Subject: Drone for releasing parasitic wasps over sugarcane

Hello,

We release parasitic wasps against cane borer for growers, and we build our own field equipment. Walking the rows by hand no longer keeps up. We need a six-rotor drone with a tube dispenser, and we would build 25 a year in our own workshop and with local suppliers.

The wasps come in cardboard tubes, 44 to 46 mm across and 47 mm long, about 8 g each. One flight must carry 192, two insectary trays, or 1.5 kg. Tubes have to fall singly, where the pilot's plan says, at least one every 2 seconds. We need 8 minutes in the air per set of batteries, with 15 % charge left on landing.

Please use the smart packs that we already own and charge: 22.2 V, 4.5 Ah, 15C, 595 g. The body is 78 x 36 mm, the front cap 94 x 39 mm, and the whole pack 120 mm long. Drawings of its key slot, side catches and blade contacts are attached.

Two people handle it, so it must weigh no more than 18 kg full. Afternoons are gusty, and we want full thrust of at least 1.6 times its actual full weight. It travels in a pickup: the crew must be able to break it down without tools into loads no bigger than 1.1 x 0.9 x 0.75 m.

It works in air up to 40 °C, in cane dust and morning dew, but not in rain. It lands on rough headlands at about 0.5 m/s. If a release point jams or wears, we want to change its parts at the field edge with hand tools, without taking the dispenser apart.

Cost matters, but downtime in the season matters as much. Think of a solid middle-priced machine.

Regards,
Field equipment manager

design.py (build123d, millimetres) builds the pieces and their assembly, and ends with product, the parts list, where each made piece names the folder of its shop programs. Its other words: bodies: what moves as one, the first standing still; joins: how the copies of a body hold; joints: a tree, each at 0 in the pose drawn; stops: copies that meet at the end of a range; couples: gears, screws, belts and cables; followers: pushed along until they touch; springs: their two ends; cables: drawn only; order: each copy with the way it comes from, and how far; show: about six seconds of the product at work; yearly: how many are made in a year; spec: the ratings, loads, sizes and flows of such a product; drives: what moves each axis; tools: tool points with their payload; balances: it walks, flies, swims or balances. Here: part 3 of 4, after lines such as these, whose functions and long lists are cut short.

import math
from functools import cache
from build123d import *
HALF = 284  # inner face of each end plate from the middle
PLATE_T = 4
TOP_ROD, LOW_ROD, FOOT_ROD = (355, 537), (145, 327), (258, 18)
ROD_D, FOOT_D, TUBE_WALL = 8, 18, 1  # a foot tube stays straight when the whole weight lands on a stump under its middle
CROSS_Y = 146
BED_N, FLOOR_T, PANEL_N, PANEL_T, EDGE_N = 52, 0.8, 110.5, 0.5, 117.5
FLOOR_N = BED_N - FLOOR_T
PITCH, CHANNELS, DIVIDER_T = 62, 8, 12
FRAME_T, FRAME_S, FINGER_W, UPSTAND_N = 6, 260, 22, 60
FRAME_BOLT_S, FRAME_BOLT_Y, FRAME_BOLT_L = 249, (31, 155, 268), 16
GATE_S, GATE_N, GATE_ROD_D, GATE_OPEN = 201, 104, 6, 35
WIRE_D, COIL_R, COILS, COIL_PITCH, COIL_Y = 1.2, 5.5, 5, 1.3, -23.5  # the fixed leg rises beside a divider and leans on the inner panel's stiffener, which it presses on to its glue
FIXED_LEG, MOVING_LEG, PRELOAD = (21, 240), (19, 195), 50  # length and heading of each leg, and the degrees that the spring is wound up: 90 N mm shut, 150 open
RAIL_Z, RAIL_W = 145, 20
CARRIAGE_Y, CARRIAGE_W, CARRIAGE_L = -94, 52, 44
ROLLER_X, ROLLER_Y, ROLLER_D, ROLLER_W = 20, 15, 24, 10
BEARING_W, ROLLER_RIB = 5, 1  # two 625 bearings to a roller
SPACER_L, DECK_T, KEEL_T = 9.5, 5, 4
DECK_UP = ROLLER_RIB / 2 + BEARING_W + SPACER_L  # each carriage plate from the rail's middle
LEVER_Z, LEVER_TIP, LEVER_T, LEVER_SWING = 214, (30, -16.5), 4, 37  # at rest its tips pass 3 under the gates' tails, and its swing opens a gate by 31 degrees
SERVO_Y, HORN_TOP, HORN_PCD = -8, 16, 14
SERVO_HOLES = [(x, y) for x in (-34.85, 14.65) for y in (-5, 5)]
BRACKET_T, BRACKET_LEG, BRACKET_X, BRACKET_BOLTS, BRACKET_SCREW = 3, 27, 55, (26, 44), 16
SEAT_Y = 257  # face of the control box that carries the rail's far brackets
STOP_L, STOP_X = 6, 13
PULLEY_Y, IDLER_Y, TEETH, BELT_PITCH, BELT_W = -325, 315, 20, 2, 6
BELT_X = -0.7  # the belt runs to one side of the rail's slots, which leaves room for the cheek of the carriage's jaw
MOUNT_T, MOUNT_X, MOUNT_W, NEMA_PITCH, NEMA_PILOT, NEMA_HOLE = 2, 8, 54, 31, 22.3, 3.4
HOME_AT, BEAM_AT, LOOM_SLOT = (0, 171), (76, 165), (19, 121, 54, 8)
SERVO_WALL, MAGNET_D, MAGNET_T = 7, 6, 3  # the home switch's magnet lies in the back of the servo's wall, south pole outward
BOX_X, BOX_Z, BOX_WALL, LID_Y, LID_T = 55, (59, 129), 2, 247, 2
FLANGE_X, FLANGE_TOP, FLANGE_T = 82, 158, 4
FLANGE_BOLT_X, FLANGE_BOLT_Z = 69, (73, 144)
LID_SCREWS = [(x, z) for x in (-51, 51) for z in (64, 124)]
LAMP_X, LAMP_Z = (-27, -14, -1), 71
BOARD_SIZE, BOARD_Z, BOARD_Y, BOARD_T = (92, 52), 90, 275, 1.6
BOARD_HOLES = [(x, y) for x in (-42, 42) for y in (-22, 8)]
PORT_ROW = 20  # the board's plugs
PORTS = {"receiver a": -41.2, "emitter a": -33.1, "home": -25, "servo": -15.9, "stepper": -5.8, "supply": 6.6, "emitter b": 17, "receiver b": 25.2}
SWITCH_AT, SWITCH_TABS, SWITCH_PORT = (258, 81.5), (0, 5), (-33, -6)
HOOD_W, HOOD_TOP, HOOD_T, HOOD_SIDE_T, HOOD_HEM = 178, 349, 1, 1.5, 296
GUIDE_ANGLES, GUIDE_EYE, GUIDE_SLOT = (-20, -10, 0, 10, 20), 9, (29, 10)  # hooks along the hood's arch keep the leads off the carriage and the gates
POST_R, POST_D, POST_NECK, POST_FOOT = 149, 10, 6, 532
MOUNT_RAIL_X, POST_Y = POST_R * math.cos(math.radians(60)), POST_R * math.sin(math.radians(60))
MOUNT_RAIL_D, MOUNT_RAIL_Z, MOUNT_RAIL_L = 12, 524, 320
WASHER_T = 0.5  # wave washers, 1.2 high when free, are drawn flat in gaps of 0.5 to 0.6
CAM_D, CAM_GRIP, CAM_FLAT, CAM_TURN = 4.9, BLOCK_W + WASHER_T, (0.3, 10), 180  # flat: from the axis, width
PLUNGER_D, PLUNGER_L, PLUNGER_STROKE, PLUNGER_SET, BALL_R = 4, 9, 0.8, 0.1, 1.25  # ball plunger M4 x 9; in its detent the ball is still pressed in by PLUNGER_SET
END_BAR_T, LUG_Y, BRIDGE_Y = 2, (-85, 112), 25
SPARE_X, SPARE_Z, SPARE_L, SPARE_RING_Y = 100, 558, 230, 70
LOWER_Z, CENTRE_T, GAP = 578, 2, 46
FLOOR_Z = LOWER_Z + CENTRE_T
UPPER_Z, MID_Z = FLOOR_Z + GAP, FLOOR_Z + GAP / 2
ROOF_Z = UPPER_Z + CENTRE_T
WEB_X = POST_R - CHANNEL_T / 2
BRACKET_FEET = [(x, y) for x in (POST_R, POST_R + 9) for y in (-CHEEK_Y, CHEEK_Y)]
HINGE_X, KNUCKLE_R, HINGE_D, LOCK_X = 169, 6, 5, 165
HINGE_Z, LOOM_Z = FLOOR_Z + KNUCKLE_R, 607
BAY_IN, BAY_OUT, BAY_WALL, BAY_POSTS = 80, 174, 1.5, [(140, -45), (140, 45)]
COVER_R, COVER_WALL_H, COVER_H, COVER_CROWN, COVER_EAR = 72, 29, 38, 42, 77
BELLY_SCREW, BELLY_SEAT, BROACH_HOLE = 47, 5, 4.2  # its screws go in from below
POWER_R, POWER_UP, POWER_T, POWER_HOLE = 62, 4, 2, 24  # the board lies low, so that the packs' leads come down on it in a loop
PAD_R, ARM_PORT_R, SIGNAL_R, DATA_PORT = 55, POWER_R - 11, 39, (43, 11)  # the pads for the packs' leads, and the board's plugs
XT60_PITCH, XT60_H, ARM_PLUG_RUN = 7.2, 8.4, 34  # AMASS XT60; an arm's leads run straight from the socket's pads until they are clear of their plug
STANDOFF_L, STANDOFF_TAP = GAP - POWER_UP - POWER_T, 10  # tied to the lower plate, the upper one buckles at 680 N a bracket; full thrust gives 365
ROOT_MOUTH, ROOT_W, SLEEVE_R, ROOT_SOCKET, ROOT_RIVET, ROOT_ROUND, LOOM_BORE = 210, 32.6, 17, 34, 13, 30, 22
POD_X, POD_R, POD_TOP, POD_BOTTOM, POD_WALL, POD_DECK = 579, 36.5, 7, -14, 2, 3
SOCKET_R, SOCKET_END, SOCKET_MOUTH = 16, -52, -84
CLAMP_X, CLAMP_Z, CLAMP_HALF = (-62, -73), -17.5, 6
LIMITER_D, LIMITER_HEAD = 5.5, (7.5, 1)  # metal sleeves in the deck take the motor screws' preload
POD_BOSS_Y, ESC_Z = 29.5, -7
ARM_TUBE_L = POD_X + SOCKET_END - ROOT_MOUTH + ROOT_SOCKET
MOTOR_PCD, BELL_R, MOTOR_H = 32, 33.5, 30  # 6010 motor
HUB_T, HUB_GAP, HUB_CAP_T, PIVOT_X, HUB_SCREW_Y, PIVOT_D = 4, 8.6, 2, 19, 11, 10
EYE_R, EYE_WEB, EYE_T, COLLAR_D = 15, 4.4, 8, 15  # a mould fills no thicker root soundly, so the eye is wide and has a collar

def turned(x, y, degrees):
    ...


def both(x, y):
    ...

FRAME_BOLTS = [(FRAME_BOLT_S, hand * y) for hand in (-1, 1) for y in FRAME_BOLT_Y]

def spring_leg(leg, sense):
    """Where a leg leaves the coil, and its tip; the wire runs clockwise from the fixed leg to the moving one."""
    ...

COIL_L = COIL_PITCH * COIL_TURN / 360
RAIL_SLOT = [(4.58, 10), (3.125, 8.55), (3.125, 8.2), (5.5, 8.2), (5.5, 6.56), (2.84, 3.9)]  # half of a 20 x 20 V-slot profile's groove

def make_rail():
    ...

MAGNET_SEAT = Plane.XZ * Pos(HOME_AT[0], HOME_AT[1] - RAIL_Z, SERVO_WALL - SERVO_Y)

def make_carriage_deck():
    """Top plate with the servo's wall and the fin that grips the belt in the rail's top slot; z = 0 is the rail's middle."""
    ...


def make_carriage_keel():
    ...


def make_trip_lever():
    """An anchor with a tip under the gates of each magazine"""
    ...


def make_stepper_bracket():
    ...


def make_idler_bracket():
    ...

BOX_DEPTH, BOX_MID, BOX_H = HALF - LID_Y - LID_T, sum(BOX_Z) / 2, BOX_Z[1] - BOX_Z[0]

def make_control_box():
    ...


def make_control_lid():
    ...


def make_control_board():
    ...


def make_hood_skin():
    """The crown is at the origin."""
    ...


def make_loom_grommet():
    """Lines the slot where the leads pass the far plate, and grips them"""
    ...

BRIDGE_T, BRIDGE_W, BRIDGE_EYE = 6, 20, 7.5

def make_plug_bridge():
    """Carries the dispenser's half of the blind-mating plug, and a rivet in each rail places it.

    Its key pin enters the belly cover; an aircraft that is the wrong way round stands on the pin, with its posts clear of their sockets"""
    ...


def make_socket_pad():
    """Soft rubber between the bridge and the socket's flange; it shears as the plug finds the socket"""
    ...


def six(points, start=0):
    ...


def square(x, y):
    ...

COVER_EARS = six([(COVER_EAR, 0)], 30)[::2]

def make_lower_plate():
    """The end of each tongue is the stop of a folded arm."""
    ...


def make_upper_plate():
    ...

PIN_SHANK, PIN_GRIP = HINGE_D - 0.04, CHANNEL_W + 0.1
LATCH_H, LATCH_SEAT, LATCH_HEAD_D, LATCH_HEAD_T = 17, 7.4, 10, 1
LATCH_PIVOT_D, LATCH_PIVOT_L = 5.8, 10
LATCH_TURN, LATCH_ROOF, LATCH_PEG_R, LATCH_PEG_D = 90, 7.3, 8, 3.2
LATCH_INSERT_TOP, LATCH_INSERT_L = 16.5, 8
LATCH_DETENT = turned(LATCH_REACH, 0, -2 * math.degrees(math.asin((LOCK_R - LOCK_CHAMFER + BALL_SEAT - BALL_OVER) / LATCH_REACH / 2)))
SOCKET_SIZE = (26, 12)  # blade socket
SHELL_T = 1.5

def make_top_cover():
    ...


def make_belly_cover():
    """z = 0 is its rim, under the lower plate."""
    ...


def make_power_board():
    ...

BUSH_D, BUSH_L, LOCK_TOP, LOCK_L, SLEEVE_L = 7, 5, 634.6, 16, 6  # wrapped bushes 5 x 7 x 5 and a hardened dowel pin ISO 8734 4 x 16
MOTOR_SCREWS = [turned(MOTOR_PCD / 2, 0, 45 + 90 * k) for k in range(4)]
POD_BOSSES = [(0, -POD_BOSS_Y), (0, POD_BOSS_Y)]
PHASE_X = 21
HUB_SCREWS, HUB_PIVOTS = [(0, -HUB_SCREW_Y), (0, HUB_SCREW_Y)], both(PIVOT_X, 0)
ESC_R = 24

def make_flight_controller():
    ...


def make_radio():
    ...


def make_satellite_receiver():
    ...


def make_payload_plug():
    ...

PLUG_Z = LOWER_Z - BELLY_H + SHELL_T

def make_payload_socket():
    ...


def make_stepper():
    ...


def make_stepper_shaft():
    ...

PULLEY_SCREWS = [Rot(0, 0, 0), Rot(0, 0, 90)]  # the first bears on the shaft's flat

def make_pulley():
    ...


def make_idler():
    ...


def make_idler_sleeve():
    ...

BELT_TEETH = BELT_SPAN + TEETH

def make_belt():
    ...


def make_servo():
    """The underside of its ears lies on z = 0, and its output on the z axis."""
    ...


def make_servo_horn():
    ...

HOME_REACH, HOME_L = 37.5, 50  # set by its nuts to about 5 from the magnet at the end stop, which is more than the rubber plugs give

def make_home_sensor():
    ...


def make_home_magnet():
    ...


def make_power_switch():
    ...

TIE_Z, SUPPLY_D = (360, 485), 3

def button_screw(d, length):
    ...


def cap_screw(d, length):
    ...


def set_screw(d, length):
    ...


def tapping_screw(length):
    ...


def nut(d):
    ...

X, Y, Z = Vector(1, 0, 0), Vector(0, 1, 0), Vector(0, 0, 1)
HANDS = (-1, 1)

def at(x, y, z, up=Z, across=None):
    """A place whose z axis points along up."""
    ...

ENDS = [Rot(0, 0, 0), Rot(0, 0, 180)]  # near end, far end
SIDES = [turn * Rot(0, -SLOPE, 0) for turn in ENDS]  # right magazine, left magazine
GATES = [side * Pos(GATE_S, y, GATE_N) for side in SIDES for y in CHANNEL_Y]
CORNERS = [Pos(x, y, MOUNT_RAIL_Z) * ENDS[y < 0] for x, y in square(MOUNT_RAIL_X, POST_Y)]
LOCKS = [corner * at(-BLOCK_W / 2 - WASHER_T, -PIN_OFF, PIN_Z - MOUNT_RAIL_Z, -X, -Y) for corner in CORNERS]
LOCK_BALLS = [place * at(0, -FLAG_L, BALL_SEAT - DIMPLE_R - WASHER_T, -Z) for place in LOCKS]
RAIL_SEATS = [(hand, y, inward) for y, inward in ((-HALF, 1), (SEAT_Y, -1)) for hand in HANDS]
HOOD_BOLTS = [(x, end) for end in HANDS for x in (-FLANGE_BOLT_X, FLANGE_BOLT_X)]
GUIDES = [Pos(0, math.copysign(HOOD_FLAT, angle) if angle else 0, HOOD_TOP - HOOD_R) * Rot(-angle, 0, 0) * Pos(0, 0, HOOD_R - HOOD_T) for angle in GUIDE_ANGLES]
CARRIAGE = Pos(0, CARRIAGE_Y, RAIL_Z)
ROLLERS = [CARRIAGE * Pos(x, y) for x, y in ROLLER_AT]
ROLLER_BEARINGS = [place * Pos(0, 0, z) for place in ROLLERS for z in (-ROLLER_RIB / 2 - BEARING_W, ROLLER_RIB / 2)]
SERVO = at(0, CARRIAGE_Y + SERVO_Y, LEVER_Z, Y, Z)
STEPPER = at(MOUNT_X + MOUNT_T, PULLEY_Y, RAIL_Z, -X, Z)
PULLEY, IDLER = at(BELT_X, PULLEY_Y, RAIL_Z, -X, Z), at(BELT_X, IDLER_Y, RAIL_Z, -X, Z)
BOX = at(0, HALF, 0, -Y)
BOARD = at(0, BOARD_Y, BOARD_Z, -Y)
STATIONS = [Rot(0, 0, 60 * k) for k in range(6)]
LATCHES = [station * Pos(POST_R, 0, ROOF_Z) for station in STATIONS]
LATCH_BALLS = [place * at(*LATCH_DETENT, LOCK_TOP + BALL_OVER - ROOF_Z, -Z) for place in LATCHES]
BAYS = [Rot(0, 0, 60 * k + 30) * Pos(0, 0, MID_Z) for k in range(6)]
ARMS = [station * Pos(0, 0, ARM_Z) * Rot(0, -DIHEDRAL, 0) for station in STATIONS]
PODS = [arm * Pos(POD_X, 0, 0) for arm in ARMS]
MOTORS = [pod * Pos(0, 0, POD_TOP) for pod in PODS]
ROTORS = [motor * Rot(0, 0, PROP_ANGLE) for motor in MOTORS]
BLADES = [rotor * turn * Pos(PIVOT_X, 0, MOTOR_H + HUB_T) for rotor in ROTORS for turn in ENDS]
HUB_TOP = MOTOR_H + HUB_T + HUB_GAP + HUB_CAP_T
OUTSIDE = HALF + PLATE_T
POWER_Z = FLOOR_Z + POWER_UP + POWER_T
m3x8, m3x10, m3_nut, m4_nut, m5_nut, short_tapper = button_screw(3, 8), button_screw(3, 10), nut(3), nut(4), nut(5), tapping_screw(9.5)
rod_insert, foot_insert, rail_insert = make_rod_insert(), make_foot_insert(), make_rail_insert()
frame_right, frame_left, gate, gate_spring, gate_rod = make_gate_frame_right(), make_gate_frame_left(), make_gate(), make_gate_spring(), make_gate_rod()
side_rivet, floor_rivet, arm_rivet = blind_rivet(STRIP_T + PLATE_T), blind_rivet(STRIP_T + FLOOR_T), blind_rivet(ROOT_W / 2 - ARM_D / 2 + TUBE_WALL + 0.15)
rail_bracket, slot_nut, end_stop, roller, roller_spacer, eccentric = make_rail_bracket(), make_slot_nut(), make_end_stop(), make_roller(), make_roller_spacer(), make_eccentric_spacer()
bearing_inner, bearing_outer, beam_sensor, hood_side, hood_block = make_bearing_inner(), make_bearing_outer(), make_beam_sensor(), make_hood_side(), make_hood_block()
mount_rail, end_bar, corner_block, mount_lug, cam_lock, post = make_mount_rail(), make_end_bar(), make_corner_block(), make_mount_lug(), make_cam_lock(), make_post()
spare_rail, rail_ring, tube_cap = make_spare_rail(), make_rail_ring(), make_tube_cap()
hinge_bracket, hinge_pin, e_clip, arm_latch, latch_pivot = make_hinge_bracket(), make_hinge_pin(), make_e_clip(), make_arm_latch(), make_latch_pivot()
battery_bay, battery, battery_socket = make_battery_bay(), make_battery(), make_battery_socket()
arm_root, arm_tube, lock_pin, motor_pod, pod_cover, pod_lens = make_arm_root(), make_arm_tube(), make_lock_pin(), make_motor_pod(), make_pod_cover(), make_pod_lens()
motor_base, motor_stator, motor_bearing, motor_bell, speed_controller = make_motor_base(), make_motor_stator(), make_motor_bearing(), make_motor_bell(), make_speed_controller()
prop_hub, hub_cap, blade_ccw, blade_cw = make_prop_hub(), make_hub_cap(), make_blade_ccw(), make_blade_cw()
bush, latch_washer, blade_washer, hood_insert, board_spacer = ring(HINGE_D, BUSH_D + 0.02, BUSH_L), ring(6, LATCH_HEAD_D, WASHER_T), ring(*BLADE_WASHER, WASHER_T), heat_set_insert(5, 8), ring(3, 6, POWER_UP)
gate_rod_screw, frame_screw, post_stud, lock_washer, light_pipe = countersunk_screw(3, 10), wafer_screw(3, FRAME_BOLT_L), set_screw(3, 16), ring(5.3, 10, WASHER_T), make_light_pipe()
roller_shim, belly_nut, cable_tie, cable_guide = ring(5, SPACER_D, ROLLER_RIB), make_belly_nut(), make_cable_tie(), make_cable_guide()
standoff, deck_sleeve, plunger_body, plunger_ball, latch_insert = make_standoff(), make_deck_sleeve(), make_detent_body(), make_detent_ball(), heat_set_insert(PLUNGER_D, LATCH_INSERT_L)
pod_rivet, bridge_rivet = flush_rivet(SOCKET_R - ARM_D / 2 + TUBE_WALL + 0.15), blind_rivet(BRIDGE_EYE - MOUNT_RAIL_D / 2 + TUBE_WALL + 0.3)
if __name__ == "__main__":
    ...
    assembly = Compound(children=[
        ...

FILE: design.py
        *[side * Pos(s, y, BED_N) * frame_screw for side in SIDES for s, y in FRAME_BOLTS],  # Gate frame screw
        *[side * at(s, y, FLOOR_N - FRAME_T, -Z) * m3_nut for side in SIDES for s, y in FRAME_BOLTS],  # Gate frame nut
        *[place * gate for place in GATES],  # Gate
        *[place * Pos(0, COIL_Y, 0) * gate_spring for place in GATES],  # Gate spring
        *[side * Pos(GATE_S, PLATE_T / 2, GATE_N) * gate_rod for side in SIDES],  # Gate rod
        *[side * at(GATE_S, -OUTSIDE, GATE_N, -Y) * gate_rod_screw for side in SIDES],  # Gate rod screw

        at(0, 0, RAIL_Z, Y) * make_rail(),  # Rail-1
        *[at(hand * RAIL_W / 2, y, RAIL_Z, hand * inward * Z, hand * X) * rail_bracket for hand, y, inward in RAIL_SEATS],  # Rail bracket
        *[at(hand * RAIL_SLOT[2][1], y + inward * BRACKET_SCREW, RAIL_Z, hand * X) * slot_nut for hand, y, inward in RAIL_SEATS],  # Slot nut
        *[at(hand * (RAIL_W / 2 + BRACKET_T), y + inward * BRACKET_SCREW, RAIL_Z, hand * X) * button_screw(4, 8) for hand, y, inward in RAIL_SEATS],  # Slot screw
        *[at(0, y + inward * BRACKET_LEG, RAIL_Z, inward * Y, hand * inward * Z) * end_stop for hand, y, inward in RAIL_SEATS],  # End stop
        *[at(hand * x, BRACKET_T - HALF, RAIL_Z, Y) * button_screw(4, 16) for hand in HANDS for x in BRACKET_BOLTS],  # Near rail bolt
        *[at(hand * x, SEAT_Y - BRACKET_T, RAIL_Z, -Y) * button_screw(4, 45) for hand in HANDS for x in BRACKET_BOLTS],  # Far rail bolt
        *[at(hand * x, end * (OUTSIDE + MOUNT_T * (hand > 0)), RAIL_Z, end * Y) * m4_nut for end in HANDS for hand in HANDS for x in BRACKET_BOLTS],  # Rail nut
        CARRIAGE * make_carriage_deck(),  # Carriage deck-1
        CARRIAGE * MAGNET_SEAT * Pos(0, 0, -MAGNET_T) * make_home_magnet(),  # Home magnet-1
        CARRIAGE * Pos(0, 0, -DECK_UP - KEEL_T) * make_carriage_keel(),  # Carriage keel-1
        *[place * roller for place in ROLLERS],  # Roller
        *[place * bearing_inner for place in ROLLER_BEARINGS],  # Roller bearing inner
        *[place * bearing_outer for place in ROLLER_BEARINGS],  # Roller bearing outer
        *[place * Pos(0, 0, -ROLLER_RIB / 2) * roller_shim for place in ROLLERS],  # Roller shim
        *[place * Pos(0, 0, DECK_UP - SPACER_L) * roller_spacer for place in ROLLERS],  # Roller spacer
        *[place * Pos(0, 0, -DECK_UP) * roller_spacer for place in ROLLERS[:2]],  # Roller spacer
        *[place * Pos(0, 0, -DECK_UP) * eccentric for place in ROLLERS[2:]],  # Eccentric spacer
        *[place * Pos(0, 0, DECK_UP + DECK_T) * button_screw(5, 50) for place in ROLLERS],  # Roller bolt
        *[place * at(0, 0, -DECK_UP - KEEL_T, -Z) * m5_nut for place in ROLLERS],  # Roller nut
        SERVO * make_servo(),  # Servo-1
        SERVO * make_servo_horn(),  # Servo horn-1
        *[SERVO * Pos(x, y, 2.5) * short_tapper for x, y in SERVO_HOLES],  # Servo screw
        SERVO * at(0, 0, HORN_TOP, Z, -Y) * make_trip_lever(),  # Trip lever-1
        *[SERVO * Pos(0, y, HORN_TOP + LEVER_T) * m3x8 for y in (-HORN_PCD / 2, HORN_PCD / 2)],  # Lever screw
        at(MOUNT_X, -OUTSIDE, RAIL_Z, -Z) * make_stepper_bracket(),  # Stepper bracket-1
        STEPPER * make_stepper(),  # Stepper-1
        STEPPER * make_stepper_shaft(),  # Stepper shaft-1
        *[STEPPER * Pos(x, y, MOUNT_T) * button_screw(3, 6) for x, y in square(NEMA_PITCH / 2, NEMA_PITCH / 2)],  # Stepper screw
        PULLEY * make_pulley(),  # Pulley-1
        *[PULLEY * turn * at(head, 0, 8, X) * set_screw(3, 5) for turn, head in zip(PULLEY_SCREWS, (7, 7.5))],  # Pulley screw
        at(MOUNT_X, OUTSIDE, RAIL_Z) * make_idler_bracket(),  # Idler bracket-1
        IDLER * make_idler(),  # Idler-1
        IDLER * make_idler_sleeve(),  # Idler sleeve-1
        IDLER * Pos(0, 0, 5.5) * button_screw(5, 25),  # Idler bolt-1
        IDLER * at(0, 0, BELT_X - MOUNT_X - MOUNT_T, -Z) * m5_nut,  # Idler nut-1
        at(BELT_X, PULLEY_Y, RAIL_Z, X) * make_belt(),  # Belt-1
        at(HOME_AT[0], HOME_REACH - HALF, HOME_AT[1], Y) * make_home_sensor(),  # Home sensor-1
        *[at(HOME_AT[0], y, HOME_AT[1], up) * nut(8) for y, up in ((-HALF, Y), (-OUTSIDE, -Y))],  # Sensor nut
        *[at(x, -HALF, z, Y) * beam_sensor for x, z in both(*BEAM_AT)],  # Beam emitter
        *[at(x, HALF, z, -Y) * beam_sensor for x, z in both(*BEAM_AT)],  # Beam receiver

        BOX * make_control_box(),  # Control box-1
        BOX * Pos(0, 0, BOX_DEPTH) * make_control_lid(),  # Control lid-1

        *[BOX * Pos(x, z, BOX_DEPTH + LID_T) * short_tapper for x, z in LID_SCREWS],  # Lid screw
        *[BOX * Pos(x, LAMP_Z, BOX_DEPTH + LID_T) * light_pipe for x in LAMP_X],  # Light pipe
        BOARD * make_control_board(),  # Control board-1
        *[BOARD * Pos(x, y, BOARD_T) * short_tapper for x, y in BOARD_HOLES],  # Board screw
        at(-BOX_X, *SWITCH_AT, -X, Z) * make_power_switch(),  # Power switch-1
        *[BOX * Pos(x, z, FLANGE_T) * button_screw(5, 16) for x, z in both(FLANGE_BOLT_X, FLANGE_BOLT_Z[0])],  # Box bolt
        *[at(x, OUTSIDE, z, Y) * m5_nut for x, z in both(FLANGE_BOLT_X, FLANGE_BOLT_Z[0])],  # Box nut
        Pos(0, 0, HOOD_TOP) * Rot(0, 0, 90) * make_hood_skin(),  # Hood skin-1
        *[end * at(HOOD_W / 2 - HOOD_SIDE_T, 0, HOOD_TOP, X) * hood_side for end in ENDS],  # Hood side
        *[at(x, end * OUTSIDE, FLANGE_BOLT_Z[1], end * Y, math.copysign(1, x) * X) * hood_block for x, end in HOOD_BOLTS],  # Hood block
        *[at(x, end * OUTSIDE, FLANGE_BOLT_Z[1], -end * Y) * hood_insert for x, end in HOOD_BOLTS],  # Hood insert
        *[at(x, end * (HALF - FLANGE_T * (end > 0)), FLANGE_BOLT_Z[1], -end * Y) * button_screw(5, 16) for x, end in HOOD_BOLTS],  # Hood bolt
        *[place * cable_guide for place in GUIDES],  # Cable guide
        at(-LOOM_SLOT[0], HALF, LOOM_SLOT[1], Y) * make_loom_grommet(),  # Loom grommet-1
        *[Pos(LOW_ROD[0], CROSS_Y, z) * cable_tie for z in TIE_Z],  # Cable tie

        *[Pos(hand * MOUNT_RAIL_X, 0, MOUNT_RAIL_Z) * mount_rail for hand in HANDS],  # Mount rail
        *[at(x, y, MOUNT_RAIL_Z, math.copysign(1, y) * Y) * rail_insert for x, y in square(MOUNT_RAIL_X, MOUNT_RAIL_L / 2)],  # Rail insert
        *[at(0, end * MOUNT_RAIL_L / 2, MOUNT_RAIL_Z, end * Y) * end_bar for end in HANDS],  # End bar
        *[at(x, y, MOUNT_RAIL_Z, math.copysign(1, y) * Y) * cap_screw(4, 10) for x, y in square(MOUNT_RAIL_X, MOUNT_RAIL_L / 2 + END_BAR_T)],  # End bar screw
        *[place * corner_block for place in CORNERS],  # Corner block
        *[Pos(hand * MOUNT_RAIL_X, y, MOUNT_RAIL_Z) * ENDS[y < 0] * mount_lug for y in LUG_Y for hand in HANDS],  # Mount lug
        Pos(0, BRIDGE_Y, MOUNT_RAIL_Z) * make_plug_bridge(),  # Plug bridge-1
        *[Pos(x, y, MOUNT_RAIL_Z + BRIDGE_EYE) * bridge_rivet for x, y in both(MOUNT_RAIL_X, BRIDGE_Y)],  # Bridge rivet
        Pos(0, BRIDGE_Y, MOUNT_RAIL_Z + BRIDGE_T / 2) * make_socket_pad(),  # Socket pad-1
        Pos(0, BRIDGE_Y, MOUNT_RAIL_Z) * make_payload_socket(),  # Payload socket-1
        *[place * cam_lock for place in LOCKS],  # Cam lock
        *[place * Pos(0, 0, -WASHER_T) * lock_washer for place in LOCKS],  # Lock washer
        *[place * at(0, 0, -CAM_GRIP, -Z, -X) * e_clip for place in LOCKS],  # Lock clip
        *[place * Pos(0, 0, BALL_R - PLUNGER_STROKE + PLUNGER_SET) * plunger_body for place in LOCK_BALLS + LATCH_BALLS],  # Detent body
        *[place * Pos(0, 0, BALL_R - PLUNGER_STROKE) * plunger_ball for place in LOCK_BALLS + LATCH_BALLS],  # Detent ball

        Pos(0, 0, LOWER_Z) * make_lower_plate(),  # Lower plate-1
        Pos(0, 0, UPPER_Z) * make_upper_plate(),  # Upper plate-1
        *[station * Pos(WEB_X, 0, FLOOR_Z) * hinge_bracket for station in STATIONS],  # Hinge bracket
        *[station * at(x, y, LOWER_Z, -Z) * m3x8 for station in STATIONS for x, y in BRACKET_FEET],  # Lower screw
        *[station * Pos(x, y, ROOF_Z) * m3x8 for station in STATIONS for x, y in BRACKET_FEET[:2]],  # Upper screw
        *[Pos(x, y, POST_FOOT) * post for x, y in square(MOUNT_RAIL_X, POST_Y)],  # Post
        *[at(x, y, LOWER_Z - 7, -Z) * post_stud for x, y in square(MOUNT_RAIL_X, POST_Y)],  # Post stud
        *[Pos(hand * SPARE_X, 0, SPARE_Z) * spare_rail for hand in HANDS],  # Spare rail
        *[Pos(x, y, SPARE_Z) * rail_ring for x, y in square(SPARE_X, SPARE_RING_Y)],  # Rail ring
        *[Pos(x, y, FLOOR_Z) * short_tapper for x, y in square(SPARE_X, SPARE_RING_Y)],  # Ring screw
        *[at(x, y, SPARE_Z, math.copysign(1, y) * Y) * tube_cap for x, y in square(SPARE_X, SPARE_L / 2)],  # Tube cap
        *[place * battery_bay for place in BAYS],  # Battery bay
        *[place * battery_socket for place in BAYS],  # Battery socket
        *[place * battery for place in BAYS],  # Battery
        *[Pos(x, y, ROOF_Z) * short_tapper for x, y in six(BAY_POSTS, 30)],  # Bay screw
        Pos(0, 0, FLOOR_Z + POWER_UP) * make_power_board(),  # Power board-1
        *[Pos(x, y, FLOOR_Z) * board_spacer for x, y in square(POWER_HOLE, POWER_HOLE)],  # Board spacer
        *[at(x, y, LOWER_Z, -Z) * button_screw(3, 16) for x, y in square(POWER_HOLE, POWER_HOLE)],  # Spacer screw
        *[Pos(x, y, POWER_Z) * standoff for x, y in square(POWER_HOLE, POWER_HOLE)],  # Standoff
        *[Pos(x, y, ROOF_Z) * m3x8 for x, y in square(POWER_HOLE, POWER_HOLE)],  # Standoff screw
        Pos(0, 0, ROOF_Z) * make_flight_controller(),  # Flight controller-1
        Pos(0, 0, ROOF_Z + COVER_H - SHELL_T) * make_satellite_receiver(),  # Satellite receiver-1
        Pos(0, 0, ROOF_Z) * make_top_cover(),  # Top cover-1
        *[Pos(x, y, ROOF_Z + 2) * tapping_screw(13) for x, y in COVER_EARS],  # Cover screw
        at(0, -20, LOWER_Z, -Z) * make_radio(),  # Radio-1
        Pos(0, 0, LOWER_Z) * make_belly_cover(),  # Belly cover-1
        *[Pos(x, y, FLOOR_Z) * belly_nut for x, y in square(BELLY_SCREW, BELLY_SCREW)],  # Belly nut
        *[at(x, y, LOWER_Z - BELLY_SEAT, -Z) * m3x10 for x, y in square(BELLY_SCREW, BELLY_SCREW)],  # Belly screw
        Pos(0, BRIDGE_Y, PLUG_Z) * make_payload_plug(),  # Payload plug-1

        *[station * at(HINGE_X, 0, HINGE_Z, Y) * hinge_pin for station in STATIONS],  # Hinge pin
        *[station * at(HINGE_X, hand * (PIN_GRIP / 2 + 0.05), HINGE_Z, hand * Y, Z) * e_clip for station in STATIONS for hand in HANDS],  # Hinge clip
        *[place * arm_latch for place in LATCHES],  # Arm latch
        *[place * Pos(*LATCH_DETENT, LATCH_INSERT_TOP) * latch_insert for place in LATCHES],  # Latch insert
        *[place * Pos(0, 0, LATCH_SEAT) * latch_washer for place in LATCHES],  # Latch washer
        *[station * Pos(POST_R, 0, UPPER_Z) * latch_pivot for station in STATIONS],  # Latch pivot
        *[station * Pos(POST_R, 0, UPPER_Z + LATCH_PIVOT_L + LATCH_HEAD_T) * button_screw(3, 16) for station in STATIONS],  # Latch screw
        *[arm * Pos(ROOT_MOUTH, 0, 0) * arm_root for arm in ARMS],  # Arm root
        *[station * at(HINGE_X, hand * ROOT_W / 2, HINGE_Z, -hand * Y) * bush for station in STATIONS for hand in HANDS],  # Hinge bush
        *[station * Pos(LOCK_X, 0, LOCK_TOP - LOCK_L) * lock_pin for station in STATIONS],  # Lock pin
        *[pod * at(SOCKET_END - ARM_TUBE_L / 2, 0, 0, Y, Z) * arm_tube for pod in PODS],  # Arm tube
        *[arm * at(ROOT_MOUTH - ROOT_RIVET, hand * ROOT_W / 2, 0, hand * Y) * arm_rivet for arm in ARMS for hand in HANDS],  # Arm rivet
        *[pod * motor_pod for pod in PODS],  # Motor pod
        *[pod * at(x, CLAMP_HALF, CLAMP_Z, Y) * cap_screw(3, 18) for pod in PODS for x in CLAMP_X],  # Clamp screw
        *[pod * at(x, -CLAMP_HALF, CLAMP_Z, -Y) * m3_nut for pod in PODS for x in CLAMP_X],  # Clamp nut
        *[pod * Pos(x, 0, SOCKET_R) * pod_rivet for pod in PODS for x in CLAMP_X],  # Pod rivet
        *[pod * Pos(0, 0, POD_BOTTOM) * pod_lens for pod in PODS],  # Pod lens
        *[pod * Pos(0, 0, POD_BOTTOM) * pod_cover for pod in PODS],  # Pod cover
        *[pod * at(x, y, POD_BOTTOM + 3, -Z) * tapping_screw(13) for pod in PODS for x, y in POD_BOSSES],  # Pod screw
        *[pod * Pos(0, 0, ESC_Z) * speed_controller for pod in PODS],  # Speed controller
        *[motor * motor_base for motor in MOTORS],  # Motor base
        *[motor * motor_stator for motor in MOTORS],  # Motor stator
        *[motor * Pos(0, 0, z) * motor_bearing for motor in MOTORS for z in (3, 19)],  # Motor bearing
        *[rotor * motor_bell for rotor in ROTORS],  # Motor bell
        *[motor * Pos(x, y) * deck_sleeve for motor in MOTORS for x, y in MOTOR_SCREWS],  # Deck sleeve
        *[motor * at(x, y, -POD_DECK - LIMITER_HEAD[1], -Z) * m3x10 for motor in MOTORS for x, y in MOTOR_SCREWS],  # Motor screw
        *[rotor * Pos(0, 0, MOTOR_H) * prop_hub for rotor in ROTORS],  # Prop hub
        *[rotor * Pos(0, 0, HUB_TOP - HUB_CAP_T) * hub_cap for rotor in ROTORS],  # Hub cap
        *[rotor * Pos(x, y, HUB_TOP) * button_screw(3, 20) for rotor in ROTORS for x, y in HUB_SCREWS],  # Hub screw
        *[rotor * Pos(x, y, HUB_TOP) * m3x8 for rotor in ROTORS for x, y in HUB_PIVOTS],  # Blade screw
        *[place * Pos(0, 0, EYE_T) * blade_washer for place in BLADES],  # Blade washer
        *[place * blade_ccw for i, place in enumerate(BLADES) if i // 2 % 2 == 0],  # Blade ccw
        *[place * blade_cw for i, place in enumerate(BLADES) if i // 2 % 2 == 1],  # Blade cw
    ])


# =====================================================================  Product

def copies(name, count, group=0):
    """The names of one group of a piece's copies, count to a group."""
    return [f"{name}-{group * count + i + 1}" for i in range(count)]


def named(group=0, **counts):
    return [copy for name, count in counts.items() for copy in copies(name.replace("_", " "), count, group)]


def point(place, x=0, y=0, z=0):
    return [round(v, 3) for v in (place * Pos(x, y, z)).position]


def way(place, x=0, y=0, z=1):
    return [round(v, 5) for v in (place * Pos(x, y, z)).position - place.position]


def made(material, finish, **more):
    return {"material": material, "finish": finish, **more}


def bought(name, finish=None, grams=None, **more):
    return {"bought": name, **({"finish": finish} if finish else {}), **({"grams": grams} if grams else {}), **more}


def thread(d, start, end, male=False, pitch=None):
    return {"male": male, "d": d, "pitch": pitch or {3: 0.5, 4: 0.7, 5: 0.8}[d], "from": list(start), "to": list(end)}


LAMINATE, BAR, SHEET, HARD_ALLOY = "phenolic laminate", "aluminium 6061-T6", "aluminium 5052-H32", "aluminium 7075-T6"
CARBON, GRAPHITE, BLACK, RED, BRONZE, GREY = "#38393c plastic", "#1c1c1e plastic", "black plastic", "#e0161c paint", "#86704f paint", "#6b6d70 plastic"
ANODISED = "black anodised"

MADE = {
    "End plate": made(LAMINATE, CARBON), "Foot tube": made(HARD_ALLOY, ANODISED), "Long rod": made(HARD_ALLOY, ANODISED), "Cross rod": made(HARD_ALLOY, ANODISED),
    "Hanger": made(HARD_ALLOY, ANODISED), "Foot insert": made(BAR, "aluminium"), "Rod insert": made(BAR, "aluminium"), "Rod tee": made(HARD_ALLOY, ANODISED),
    "Floor": made(LAMINATE, GRAPHITE), "Inner panel": made(LAMINATE, "#2b2a29 plastic"), "Divider": made("foam", GRAPHITE), "Stiffener": made(LAMINATE, GRAPHITE),
    "Edge strip": made(SHEET, "aluminium"), "Gate frame right": made("PA12", BRONZE), "Gate frame left": made("PA12", BRONZE), "Gate": made("PA12", GREY),
    "Gate spring": made("stainless spring steel 301", "stainless steel"), "Gate rod": made(BAR, "aluminium"),
    "Rail": made("aluminium 6063-T6", "aluminium"), "Rail bracket": made(SHEET, "aluminium"), "End stop": made("rubber", "black rubber"),
    "Carriage deck": made("PA12", BRONZE), "Carriage keel": made("PA12", BRONZE), "Roller": made("acetal (POM)", GREY), "Roller spacer": made(BAR, ANODISED),
    "Trip lever": made("acetal (POM)", BLACK), "Stepper bracket": made(SHEET, "aluminium"), "Idler bracket": made(SHEET, "aluminium"),
    "Control box": made("PA12", BLACK), "Control lid": made("ABS", BLACK), "Control board": made("FR4", "green plastic"),
    "Hood skin": made("ASA", CARBON), "Hood side": made("ASA", CARBON), "Hood block": made("PA12", BLACK), "Cable guide": made("PA12", BLACK), "Loom grommet": made("rubber", "black rubber"),
    "Mount rail": made(LAMINATE, GRAPHITE), "Rail insert": made(BAR, "aluminium"), "End bar": made(SHEET, ANODISED), "Corner block": made("PA12", BLACK),
    "Mount lug": made("PA12", BLACK), "Plug bridge": made("PA12", BLACK), "Socket pad": made("rubber", "black rubber"), "Cam lock": made(HARD_ALLOY, "red anodised"),
    "Lower plate": made(LAMINATE, GRAPHITE), "Upper plate": made(LAMINATE, GRAPHITE), "Hinge bracket": made(BAR, ANODISED), "Post": made(BAR, ANODISED),
    "Spare rail": made(LAMINATE, GRAPHITE), "Rail ring": made("PA12", BLACK), "Battery bay": made("PA12", BLACK), "Power board": made("FR4", "black plastic"),
    "Top cover": made("PA12", "#303134 plastic"), "Belly cover": made("PA12", BLACK), "Hinge pin": made("alloy steel 42CrMo4", "blackened steel"),
    "Arm latch": made("PA12", RED), "Latch pivot": made(HARD_ALLOY, ANODISED), "Arm root": made(BAR, ANODISED), "Arm tube": made(BAR, ANODISED), "Motor pod": made("PA12", RED),
    "Pod lens": made("PETG", "#4a4c4e plastic"), "Pod cover": made("PA12", RED), "Prop hub": made(HARD_ALLOY, ANODISED), "Hub cap": made(SHEET, ANODISED),
    "Blade ccw": made("PA6-GF30", GRAPHITE), "Blade cw": made("PA6-GF30", GRAPHITE),
}

MOTOR = "outrunner motor 6010, 260 rpm/V, 52 V, 1300 W"
STEPPER_MOTOR = "stepper motor NEMA 17 x 34, 1.8 degrees, 0.26 N m, 1 A"
SERVO_UNIT = "servo, standard size, metal gears, 4.8 to 6 V, 1 N m, with disc horn and eyelets"
IDLER_UNIT = "idler pulley GT2, 20 teeth, 6 mm, with its bearing sleeve"
ROLLER_BEARING = "ball bearing 625-2RS, 5 x 16 x 5"
PAYLOAD_LINK = "blind-mating connector, 2 power pins 15 A and 2 signal pins"
PLUNGER = "ball plunger M4 x 9, slot, steel, 4 to 9 N"
DARK = "blackened steel"

BOUGHT = {
    **{name: bought(standard, DARK) for standard, names in {
        "ISO7380 M3x6": ["Stepper screw"],
        "ISO7380 M3x8": ["Lever screw", "Lower screw", "Upper screw", "Standoff screw", "Blade screw"],
        "ISO7380 M3x10": ["Foot screw", "Rod screw", "Belly screw", "Motor screw"], "ISO7380 M3x16": ["Spacer screw", "Latch screw"], "ISO7380 M3x20": ["Hub screw"],
        "ISO4762 M4x10": ["End bar screw"], "ISO10642 M3x10": ["Gate rod screw"], "ISO10511 M3": ["Gate frame nut"],
        "ISO4026 M3x5": ["Pulley screw"], "ISO4026 M3x16": ["Post stud"],
        "TAPPING 2.9x13": ["Cover screw", "Pod screw"],
        "TAPPING 2.9x9.5": ["Servo screw", "Ring screw", "Bay screw", "Board screw"], "DIN6799 3.2": ["Hinge clip", "Lock clip"]}.items() for name in names},
    **{name: bought(standard, "stainless steel") for standard, names in {
        "ISO7380 M4x8": ["Slot screw"], "ISO7380 M4x16": ["Near rail bolt"], "ISO7380 M4x45": ["Far rail bolt"], "ISO7380 M5x16": ["Box bolt", "Hood bolt"],
        "ISO7380 M5x25": ["Idler bolt"], "ISO7380 M5x50": ["Roller bolt"], "ISO10511 M4": ["Rail nut"], "ISO7040 M5": ["Roller nut", "Idler nut", "Box nut"],
        "ISO4762 M3x18": ["Clamp screw"], "ISO10511 M3": ["Clamp nut"], "TAPPING 2.9x9.5": ["Lid screw"]}.items() for name in names},
    "Latch washer": bought("wave spring washer 6 x 10 x 0.15, free height 1.2, 15 N", DARK, material="spring steel"), "Blade washer": bought("wave spring washer 10.4 x 15 x 0.2, free height 1.2, 25 N", DARK, material="spring steel"),
    "Lock pin": bought("hardened dowel pin 4 m6 x 16, steel, ISO 8734", "ground steel", 1.6, material="hardened steel, 60 HRC"),
    "Hood insert": bought("INSERT M5x8", "brass"), "Latch insert": bought("INSERT M4x8", "brass"),
    "Side rivet": bought("blind rivet ISO 15977 3.2 x 10", "aluminium", material="aluminium", set=True),
    "Floor rivet": bought("blind rivet ISO 15977 3.2 x 6", "aluminium", material="aluminium", set=True),
    "Arm rivet": bought("blind rivet ISO 15977 3.2 x 6", ANODISED, material="aluminium", set=True),
    "Bridge rivet": bought("blind rivet ISO 15977 3.2 x 6", ANODISED, material="aluminium", set=True),
    "Pod rivet": bought("countersunk blind rivet ISO 15978 3.2 x 6", "red anodised", material="aluminium", set=True),
    "Gate frame screw": bought("wafer head screw M3 x 16, head 8 x 0.8, hexagon socket", "stainless steel", material="stainless steel", threads=[thread(3, (0, 0, 0), (0, 0, -FRAME_BOLT_L), True)]),
    "Deck sleeve": bought("headed compression limiter M3, 5.5 x 3, head 7.5 x 1, stainless steel", "stainless steel", material="stainless steel"),
    "Detent body": bought(PLUNGER, DARK, 0.67, material="mild steel", threads=[thread(PLUNGER_D, (0, 0, -PLUNGER_L), (0, 0, 0), True)]),
    "Detent ball": bought(PLUNGER, "hardened steel", 0.064, material="hardened steel"),
    "Slot nut": bought("hammer nut M4 for slot 6", "zinc steel", threads=[thread(4, (0, 0, 1), (0, 0, -3.6))]),
    "Sensor nut": bought("thin nut ISO 8675 M8x1", "zinc steel", threads=[thread(8, (0, 0, 0), (0, 0, 4), pitch=1)]),
    "Board spacer": bought("threaded spacer M3 x 4, round", "aluminium", material="aluminium", threads=[thread(3, (0, 0, 0), (0, 0, POWER_UP))]),
    "Standoff": bought("hexagon standoff M3 x 40, female-female, 5.5 across flats, aluminium", ANODISED, material="aluminium",
                       threads=[thread(3, (0, 0, 0), (0, 0, STANDOFF_TAP)), thread(3, (0, 0, STANDOFF_L), (0, 0, STANDOFF_L - STANDOFF_TAP))]),
    "Hinge bush": bought("wrapped composite bush 5 x 7 x 5", "bronze", 0.7),
    "Lock washer": bought("wave spring washer 5.3 x 10 x 0.15, free height 1.2, 20 N", DARK, material="spring steel"),
    "Tube cap": bought("ribbed end plug for tube 12 x 1", BLACK, material="LDPE"),
    "Roller bearing inner": bought(ROLLER_BEARING, "steel", 1.5), "Roller bearing outer": bought(ROLLER_BEARING, "steel", 3.5),
    "Eccentric spacer": bought("eccentric spacer 5 x 9.5 for V-slot wheels", DARK, 4), "Roller shim": bought("shim ring 5 x 8 x 1", "steel", material="steel"),
    "Servo": bought(SERVO_UNIT, BLACK, 52),
    "Servo horn": bought(SERVO_UNIT, "aluminium", 3, threads=[thread(3, (0, y, HORN_TOP), (0, y, HORN_TOP - 3)) for y in (-HORN_PCD / 2, HORN_PCD / 2)]),
    "Stepper": bought(STEPPER_MOTOR, DARK, 215, threads=[thread(3, (x, y, 0), (x, y, -4.5)) for x, y in square(NEMA_PITCH / 2, NEMA_PITCH / 2)]),
    "Stepper shaft": bought(STEPPER_MOTOR, "steel", 5),
    "Pulley": bought("timing pulley GT2, 20 teeth, 6 mm, bore 5", "aluminium", 5, threads=[thread(3, point(turn, 8, 0, 8), point(turn, 2, 0, 8)) for turn in PULLEY_SCREWS]),
    "Idler": bought(IDLER_UNIT, "aluminium", 3), "Idler sleeve": bought(IDLER_UNIT, "steel", 3),
    "Belt": bought(f"timing belt GT2, 6 mm, {BELT_TEETH * BELT_PITCH} mm", "black rubber", 11, material="rubber"),
    "Home sensor": bought("Hall proximity switch M8, operates at 10 mT, 5 V, NPN", "chrome", 18, threads=[thread(8, (0, 0, 0), (0, 0, -HOME_L), True, 1)]),
    "Home magnet": bought(f"MAGNET {MAGNET_D}x{MAGNET_T}"),
    "Beam emitter": bought("infrared through-beam emitter, 5 V 20 mA", BLACK, 2), "Beam receiver": bought("infrared through-beam receiver, 5 V, NPN", BLACK, 2),
    "Cable tie": bought("cable tie 2.5 x 100, nylon, 80 N", BLACK, 0.3, material="PA6", flexible=True),
    "Belly nut": bought("broaching nut M3 for laminate, knurled shank", "zinc steel", 0.3, threads=[thread(3, (0, 0, 1.5), (0, 0, -1.5))]),
    "Light pipe": bought("panel light pipe 3 x 16", "clear", material="PC"),
    "Power switch": bought("rocker switch 24 V 3 A, snap-in", BLACK, 2, material="PA6"),
    "Payload plug": bought(PAYLOAD_LINK + ", plug", BLACK, 6), "Payload socket": bought(PAYLOAD_LINK + ", socket", BLACK, 6),
    "Battery": bought("smart lithium-polymer pack 6S 22.2 V 4.5 Ah 15C in a hard case, with protection, thermistor, isolated CAN port, power button and squeeze catches", "#18181a plastic", 595),
    "Battery socket": bought("blade socket for battery packs, 2 power contacts 60 A and 4 signal contacts", BLACK, 8),
    "Flight controller": bought("flight controller with inertial and pressure sensors, 18 V 5 W", "#55575a plastic", 66),
    "Satellite receiver": bought("satellite receiver with compass, 5 V 0.5 W", BLACK, 40),
    "Radio": bought("radio link 2.4 GHz, 18 V 8 W", "#55575a plastic", 70),
    "Speed controller": bought("speed controller 12S 52 V 35 A, sinusoidal, with heat sink and lamp", DARK, 45),
    "Motor base": bought(MOTOR, ANODISED, 28, threads=[thread(3, (x, y, 0), (x, y, 4.5)) for x, y in MOTOR_SCREWS]),
    "Motor stator": bought(MOTOR, "copper", 118), "Motor bearing": bought(MOTOR, "steel", 4),
    "Motor bell": bought(MOTOR, ANODISED, 76, threads=[thread(3, (x, y, MOTOR_H), (x, y, MOTOR_H - 5)) for x, y in HUB_SCREWS]),
}

SIX, FOUR = range(6), range(4)
BLADE_NAMES = [f"Blade {('ccw', 'cw')[i // 2 % 2]}-{i // 4 * 2 + i % 2 + 1}" for i in range(12)]
DETENTS = ([(f"lock {i + 1}", place, f"Corner block-{i + 1}") for i, place in enumerate(LOCK_BALLS)]  # the body that carries a ball, its place, and what it presses on
           + [(f"latch {k + 1}", place, f"Lock pin-{k + 1}") for k, place in enumerate(LATCH_BALLS)])

BODIES = {
    "dispenser": ["End plate-1"],
    "carriage": named(Carriage_deck=1, Home_magnet=1, Carriage_keel=1, Roller_bearing_inner=8, Roller_shim=4, Roller_spacer=6, Eccentric_spacer=2, Roller_bolt=4, Roller_nut=4, Servo=1, Servo_screw=4),
    **{f"roller {i + 1}": named(i, Roller=1, Roller_bearing_outer=2) for i in FOUR},
    "lever": named(Servo_horn=1, Trip_lever=1, Lever_screw=2),
    "pulley": named(Stepper_shaft=1, Pulley=1, Pulley_screw=2),
    "idler": ["Idler-1"],
    **{f"gate {i + 1}": named(i, Gate=1) for i in range(len(GATES))},
    **{f"lock {i + 1}": named(i, Cam_lock=1, Lock_clip=1, Detent_body=1) for i in FOUR},
    "aircraft": named(Lower_plate=1, Upper_plate=1, Hinge_bracket=6, Lower_screw=24, Upper_screw=12, Post=4, Post_stud=4, Spare_rail=2, Rail_ring=4, Ring_screw=4, Tube_cap=4,
                      Battery_bay=6, Battery_socket=6, Battery=6, Bay_screw=12, Power_board=1, Board_spacer=4, Spacer_screw=4, Standoff=4, Standoff_screw=4, Flight_controller=1,
                      Satellite_receiver=1, Top_cover=1, Cover_screw=3, Radio=1, Belly_cover=1, Belly_nut=4, Belly_screw=4, Payload_plug=1, Hinge_pin=6, Hinge_clip=12, Latch_washer=6, Latch_pivot=6, Latch_screw=6),
    **{f"latch {k + 1}": named(k, Arm_latch=1, Latch_insert=1) + named(len(LOCKS) + k, Detent_body=1) for k in SIX},
    **{f"detent {i + 1}": named(i, Detent_ball=1) for i in range(len(DETENTS))},
    **{f"arm {k + 1}": named(k, Arm_root=1, Hinge_bush=2, Lock_pin=1, Arm_tube=1, Arm_rivet=2, Motor_pod=1, Pod_rivet=2, Clamp_screw=2, Clamp_nut=2, Pod_lens=1, Pod_cover=1, Pod_screw=2,
                             Speed_controller=1, Motor_base=1, Motor_stator=1, Motor_bearing=2, Deck_sleeve=4, Motor_screw=4) for k in SIX},
    **{f"rotor {k + 1}": named(k, Motor_bell=1, Prop_hub=1, Hub_cap=1, Hub_screw=2, Blade_screw=2, Blade_washer=2) for k in SIX},
    **{f"blade {i + 1}": [name] for i, name in enumerate(BLADE_NAMES)},
}


def joined(how, piece, count, host, each=1, first=0):
    """Joins count copies of a piece, each of them in a row to one copy of the host."""
    return [[f"{piece}-{first + i + 1}", f"{host}-{i // each + 1}", how] for i in range(count)]


# Every screw in a metal thread without a nylon nut has threadlocker, which no join lists
JOINS = [
    *joined("glue", "Foot insert", 4, "Foot tube", 2), *joined("glue", "Rod insert", 8, "Long rod", 2), *joined("glue", "Rod tee", 4, "Cross rod", 2),
    *joined("glue", "Rod tee", 4, "Hanger", first=4), *joined("glue", "Rod tee", 4, "Hanger", first=8), *joined("glue", "Rod tee", 4, "Cross rod", 2, first=4),
    *[[f"Rod tee-{first + i + 1}", f"Long rod-{rod + i % 2}", "glue"] for first, rod in ((0, 1), (8, 3)) for i in FOUR], *joined("glue", "Corner block", 4, "Cross rod", 2),
    *joined("glue", "Divider", 18, "Floor", 9), *joined("glue", "Divider", 18, "Inner panel", 9), *joined("glue", "Stiffener", 4, "Floor", 2), *joined("glue", "Stiffener", 2, "Inner panel", first=4),
    *joined("stake", "Side rivet", 16, "Edge strip", 4), *joined("stake", "Floor rivet", 16, "Floor", 8),
    *[[name, f"End plate-{(1, 2, 2, 1)[i // 4]}", "stake"] for i, name in enumerate(copies("Side rivet", 16))],
    *joined("stake", "Floor rivet", 16, "Edge strip", 4),
    *joined("press", "End stop", 4, "Rail", 4), *joined("press", "Roller bearing outer", 8, "Roller", 2), ["Home magnet-1", "Carriage deck-1", "glue"],
    *joined("glue", "Beam emitter", 2, "End plate", 2), *[[name, "End plate-2", "glue"] for name in copies("Beam receiver", 2)],
    *joined("glue", "Light pipe", 3, "Control lid", 3), ["Power switch-1", "Control box-1", "snap"], *joined("glue", "Hood side", 2, "Hood skin", 2), *joined("glue", "Cable guide", len(GUIDES), "Hood skin", len(GUIDES)),
    ["Loom grommet-1", "End plate-2", "glue"], *[[name, "Hanger-4", "tie"] for name in copies("Cable tie", len(TIE_Z))],
    *[[name, f"Hood side-{2 - i % 2}", "glue"] for i, name in enumerate(copies("Hood block", 4))], *joined("press", "Hood insert", 4, "Hood block"),
    *[[name, f"Mount rail-{i % 2 + 1}", "glue"] for piece in ("Rail insert", "Mount lug", "Corner block") for i, name in enumerate(copies(piece, 4))],
    *[["Plug bridge-1", name, "glue"] for name in [*copies("Mount rail", 2), "Socket pad-1"]], ["Payload socket-1", "Socket pad-1", "glue"],
    *joined("stake", "Bridge rivet", 2, "Plug bridge", 2),
    *[[name, f"Spare rail-{i % 2 + 1}", how] for piece, how in (("Rail ring", "glue"), ("Tube cap", "press")) for i, name in enumerate(copies(piece, 4))],
    *joined("glue", "Battery socket", 6, "Battery bay"), *joined("snap", "Battery", 6, "Battery bay"), *joined("snap", "Hinge clip", 12, "Hinge pin", 2), *joined("snap", "Lock clip", 4, "Cam lock"),
    ["Flight controller-1", "Upper plate-1", "glue"], ["Satellite receiver-1", "Top cover-1", "glue"], ["Radio-1", "Lower plate-1", "glue"], ["Payload plug-1", "Belly cover-1", "glue"],
    *joined("press", "Belly nut", 4, "Lower plate", 4), *joined("press", "Latch insert", 6, "Arm latch"),
    *joined("press", "Hinge bush", 12, "Arm root", 2), *joined("press", "Lock pin", 6, "Arm root"), *joined("glue", "Arm tube", 6, "Arm root"),
    *joined("stake", "Arm rivet", 12, "Arm root", 2), *joined("clamp", "Motor pod", 6, "Arm tube"), *joined("stake", "Pod rivet", 12, "Motor pod", 2), *joined("glue", "Pod lens", 6, "Motor pod"),
]

STOP_REACH = BRACKET_LEG + STOP_L + ROLLER_Y + math.sqrt((ROLLER_D / 2) ** 2 - (ROLLER_X - STOP_X) ** 2)
TRAVEL = [round(y - CARRIAGE_Y, 2) for y in (STOP_REACH - HALF, SEAT_Y - STOP_REACH)]
LIFT_OFF, ARM_FOLD, BLADE_FOLD = 450, 90, 90
UNLOCKED = {f"lock {i + 1}": CAM_TURN for i in FOUR}


def joint(name, kind, on, place, axis, moves=None, **more):
    return {"name": name, "type": kind, "on": on, "moves": moves or name, "at": point(place), "axis": way(place, *axis), **more}

JOINTS = [
    joint("carriage", "slide", "dispenser", CARRIAGE, Y, range=TRAVEL),
    joint("pulley", "hinge", "dispenser", PULLEY, Z), joint("idler", "hinge", "dispenser", IDLER, Z),
    *[joint(f"roller {i + 1}", "hinge", "carriage", place, Z) for i, place in enumerate(ROLLERS)],
    joint("lever", "hinge", "carriage", SERVO, Z, range=[-LEVER_SWING, LEVER_SWING]),
    *[joint(f"gate {i + 1}", "hinge", "dispenser", place, Y, range=[0, GATE_OPEN]) for i, place in enumerate(GATES)],
    *[joint(f"lock {i + 1}", "hinge", "dispenser", place, -Z, range=[0, CAM_TURN], holds_by=named(i, Detent_ball=1, Corner_block=1)) for i, place in enumerate(LOCKS)],
    joint("release", "slide", "dispenser", Pos(0, 0, POST_FOOT), Z, "aircraft", range=[0, LIFT_OFF], comes_out=True, holds_by="hand", after=UNLOCKED),
    *[joint(f"latch {k + 1}", "hinge", "aircraft", place, Z, range=[0, LATCH_TURN], holds_by=named(len(LOCKS) + k, Detent_ball=1) + named(k, Lock_pin=1)) for k, place in enumerate(LATCHES)],
    *[joint(f"detent {i + 1}", "slide", body, place, -Z, range=[-PLUNGER_SET, round(PLUNGER_STROKE - PLUNGER_SET, 2)]) for i, (body, place, _) in enumerate(DETENTS)],
    *[joint(f"arm {k + 1}", "hinge", "aircraft", station * Pos(HINGE_X, 0, HINGE_Z), Y, range=[0, ARM_FOLD], holds_by=named(k, Arm_latch=1, Lock_pin=1),
            after={**UNLOCKED, "release": LIFT_OFF, f"latch {k + 1}": LATCH_TURN}) for k, station in enumerate(STATIONS)],
    *[joint(f"rotor {k + 1}", "hinge", f"arm {k + 1}", motor, Z) for k, motor in enumerate(MOTORS)],
    *[joint(f"blade {i + 1}", "hinge", f"rotor {i // 2 + 1}", place, Z, range=[-BLADE_FOLD, BLADE_FOLD], holds_by=[f"Blade washer-{i + 1}", BLADE_NAMES[i]]) for i, place in enumerate(BLADES)],
]

STOPS = [
    {"joint": "carriage", "at": TRAVEL[0], "between": ["Roller-1", "End stop-1"]}, {"joint": "carriage", "at": TRAVEL[1], "between": ["Roller-2", "End stop-3"]},
    *[{"joint": f"gate {i + 1}", "at": end, "between": [f"Gate-{i + 1}", f"Inner panel-{i // CHANNELS + 1}"]} for i in range(len(GATES)) for end in (0, GATE_OPEN)],
    {"joint": "release", "at": 0, "between": ["Post-1", "Corner block-1"]},
    *[{"joint": f"lock {i + 1}", "at": end, "between": named(i, Cam_lock=1, Corner_block=1)} for i in FOUR for end in (0, CAM_TURN)],
    *[{"joint": f"latch {k + 1}", "at": end, "between": [f"Arm latch-{k + 1}", "Upper plate-1"]} for k in SIX for end in (0, LATCH_TURN)],
    *[{"joint": f"arm {k + 1}", "at": end, "between": [f"Arm root-{k + 1}", other]} for k in SIX for end, other in ((0, f"Hinge bracket-{k + 1}"), (ARM_FOLD, "Lower plate-1"))],
    *[{"joint": f"blade {i + 1}", "at": end, "between": [name, f"Prop hub-{i // 2 + 1}"]} for i, name in enumerate(BLADE_NAMES) for end in (-BLADE_FOLD, BLADE_FOLD)],
]

COUPLES = [
    {"follows": "pulley", "drive": "carriage", "ratio": 360 / (TEETH * BELT_PITCH), "between": ["Pulley-1", "Carriage deck-1"], "belt": "Belt-1"},
    {"follows": "idler", "drive": "pulley", "between": ["Idler-1", "Pulley-1"], "belt": "Belt-1"},
    *[{"follows": f"roller {i + 1}", "drive": "carriage", "between": [f"Roller-{i + 1}", "Rail-1"], "friction": True} for i in FOUR],
]

DRIVES = [
    {"joint": "carriage", "by": ["Stepper-1", "Stepper shaft-1"], "rated": 20, "peak": 40, "speed": 400},
    {"joint": "lever", "by": ["Servo-1", "Servo horn-1"], "rated": 0.33, "peak": 1, "speed": 350},
    *[{"joint": f"rotor {k + 1}", "by": named(k, Motor_stator=1, Motor_bell=1), "rated": 0.8, "peak": 1.08, "speed": 60000} for k in SIX],
]

(FIXED_X, FIXED_Z), (MOVING_X, MOVING_Z) = spring_leg(FIXED_LEG, -1)[1], spring_leg(MOVING_LEG, 1)[1]
SPRINGS = [{"copy": f"Gate spring-{i + 1}", "from": ["dispenser", point(place, FIXED_X, COIL_Y, FIXED_Z)], "to": [f"gate {i + 1}", point(place, MOVING_X, COIL_Y + COIL_L, MOVING_Z)]}
           for i, place in enumerate(GATES)]


def laid(body, place, d, *corners):
    """Points and directions along straight runs between corners, which are rounded to four diameters where there is room."""
    corners = [Vector(*corner) for corner in corners]
    runs = [b - a for a, b in zip(corners, corners[1:])]
    marks = [(corners[0], runs[0])]
    for i, (corner, before, after) in enumerate(zip(corners[1:], runs, runs[1:])):
        back = min(4 * d * math.tan(math.radians(before.get_angle(after) / 2)), before.length * (0.49 if i else 0.95), after.length * (0.49 if i < len(runs) - 2 else 0.95))
        marks += [(corner - before.normalized() * back, before), (corner + after.normalized() * back, after)]
    return [[body, point(place, *spot), way(place, *run.normalized())] for spot, run in [*marks, (corners[-1], runs[-1])]]


def cable(d, finish, *stretches):
    """Each stretch is a body, a place on it and corners; between two stretches the cable hangs free."""
    return {"d": d, "finish": finish, "through": [mark for body, place, *corners in stretches for mark in laid(body, place, d, *corners)]}


HERE = Location()
RED_LEAD, BLACK_LEAD = "red rubber", "black rubber"
FLIGHT_PORT, RADIO_PORT, PAYLOAD_PORT = (0, 34), (-10, 16), (4, BRIDGE_Y)
GUIDE_RUN, BEHIND, SUPPLY_Y = 16, OUTSIDE + 50, CROSS_Y + (ROD_D + SUPPLY_D) / 2
# The servo's lead is a coiled cord: it draws out from 90 to 300 over the carriage's run, and never sags to the gates
CORD_ENDS, CORD_R, CORD_TURNS = ((-2, -30, 324), (4, -128, 268)), 8, 14.5


def arm_lead(k, d, finish, start, v, w):
    """From the power board through a loop that pays out as the arm folds, the hinge bracket and the tube to the speed controller; v beside and w above the middle of the loom."""
    loop = [(135 + w, v - 5, LOOM_Z + w), (135 + w, v - 2, HINGE_Z - w), (114 - w, v + 2, HINGE_Z - w), (114 - w, v + 4, LOOM_Z + w), (130, v + 4, LOOM_Z + w)]
    return cable(d, finish, ("aircraft", STATIONS[k], *start, (96, v, LOOM_Z + w), *loop),
                 (f"arm {k + 1}", PODS[k], (ROOT_MOUTH - POD_X + 10, v, w), (-90, v, w), (-58, v, w - 3.9), (2 - ESC_R, v, w - 3.9), *[(-14, v, ESC_Z + BOARD_T)] * (w > 0)))


def to_port(name, through):
    """The last corners of a lead: down behind the far plate, through it and into its plug on the control board."""
    x = PORTS[name]
    jog = [(through, BOARD_Y + 6, LOOM_SLOT[1])] * (x > LOOM_SLOT[2] / 2 - LOOM_SLOT[0])
    return [(through, BEHIND, LOOM_SLOT[1]), *jog, (x, BOARD_Y - 4.5, LOOM_SLOT[1]), (x, BOARD_Y - 4.5, BOARD_Z + PORT_ROW)]


def coiled(first, last):
    """The cord's turns between two stretches of the servo's lead, a point to each quarter turn."""
    start, end = (Vector(*spot) for spot in CORD_ENDS)
    place, quarters = at(*start, (end - start).normalized()), round(4 * CORD_TURNS)
    rise = (end - start).length / quarters
    turns = [["dispenser", point(place, *turned(CORD_R, 0, 90 * k), rise * k), way(place, *Vector(*turned(0, math.pi * CORD_R / 2, 90 * k), rise).normalized())] for k in range(quarters + 1)]
    return {**first, "through": first["through"] + turns + last["through"]}


def over_hood(down, x, z=-GUIDE_EYE, guides=GUIDES):
    """Through the guides under the hood's arch, and down behind the far plate."""
    return [*[point(place, x, hand * GUIDE_RUN, z) for place in guides for hand in HANDS], (down, BEHIND, 200)]


def pack_lead(bay, finish, hand):
    """From the top of a battery socket in a half loop to the power board, where its bare end is soldered."""
    x, v, pad, top = BAY_IN - 3, hand * 9, hand * 4, GAP / 2 - 2.2
    return cable(3.4, finish, ("aircraft", bay, (x, v, SOCKET_SIZE[1] / 2), (x, v, top), (PAD_R, pad, top), (PAD_R, pad, POWER_Z + 2 - MID_Z)))


# Rails
# 44.4 V, 70 A in hover and at most 168 A: three strings of two 22.2 V packs meet on the power board, where their leads are soldered. A 14 AWG pair and a signal lead run through each arm to a 35 A speed controller,
#   and three phase leads from it to the motor. An arm draws 12 A in hover and at most 28 A, the limit set in its speed controller; its XT60 plug goes into an XT60PW socket at the board's rim, 30 A continuous and 60 A peak.
#   The transmitter stops the motors through the radio.
# Pack data: a four-core lead from each bay brings the pack's isolated CAN port (charge, current, cell volts, temperature) and its wake line to the power board, and on to the flight controller,
#   which also reads the bus through a divider. One button wakes all six packs, and they switch on only if their strings agree within 0.5 V.
#   The controller arms only with all six on, warns the pilot and turns home at 30 % of charge, and lands at 15 %, at 42 V or when a pack drops out.
# 18 V, 1.5 A for the avionics, from a converter and fuse of their own on the power board: flight controller (which feeds the satellite receiver) and radio, 0.75 A together.
# 18 V, 1.5 A for the dispenser, from a second converter and fuse, so that a short there leaves the avionics running: payload plug and socket, 1.5 A fuse and the power switch,
#   which cuts both of its drives; it draws 1 A. The A4988 driver gives the stepper 1 A a phase.
# 5 V, 2 A: from the regulator on the control board to the servo, the microcontroller, the home sensor and the two light beams, each on a plug of its own.
CABLES = [
    *[pack_lead(bay, finish, hand) for bay in BAYS for finish, hand in zip((RED_LEAD, BLACK_LEAD), HANDS)],
    *[cable(2.5, BLACK_LEAD, ("aircraft", bay, (BAY_IN - 6, DATA_PORT[1], 0), (*DATA_PORT, 0), (*DATA_PORT, POWER_Z + 3 - MID_Z))) for bay in BAYS],
    *[arm_lead(k, 3, finish, [(ARM_PORT_R + run, hand * XT60_PITCH / 2, POWER_Z + XT60_H / 2) for run in (0, ARM_PLUG_RUN)], 1.6 * hand, 0)
      for k in SIX for finish, hand in zip((BLACK_LEAD, RED_LEAD), HANDS)],
    *[arm_lead(k, 1.6, BLACK_LEAD, [(SIGNAL_R, 0, POWER_Z + 3), (SIGNAL_R, 0, LOOM_Z + 3)], 0, 3) for k in SIX],
    *[cable(3.2, BLACK_LEAD, (f"arm {k + 1}", PODS[k], (PHASE_X, v, ESC_Z + BOARD_T), (PHASE_X, v, POD_TOP + 7))) for k in SIX for v in (-4, 0, 4)],
    cable(3.5, BLACK_LEAD, ("aircraft", HERE, (*FLIGHT_PORT, POWER_Z + 3), (*FLIGHT_PORT, ROOF_Z + 12), (0, 21, ROOF_Z + 12))),
    cable(2.5, BLACK_LEAD, ("aircraft", HERE, (32, 0, ROOF_Z + 10), (44, 0, ROOF_Z + 10), (44, 0, ROOF_Z + 32), (22, 0, ROOF_Z + 32))),
    cable(3, BLACK_LEAD, ("aircraft", HERE, (*RADIO_PORT, POWER_Z - POWER_T - 3), (*RADIO_PORT, LOWER_Z - 10), (RADIO_PORT[0], 2, LOWER_Z - 10))),
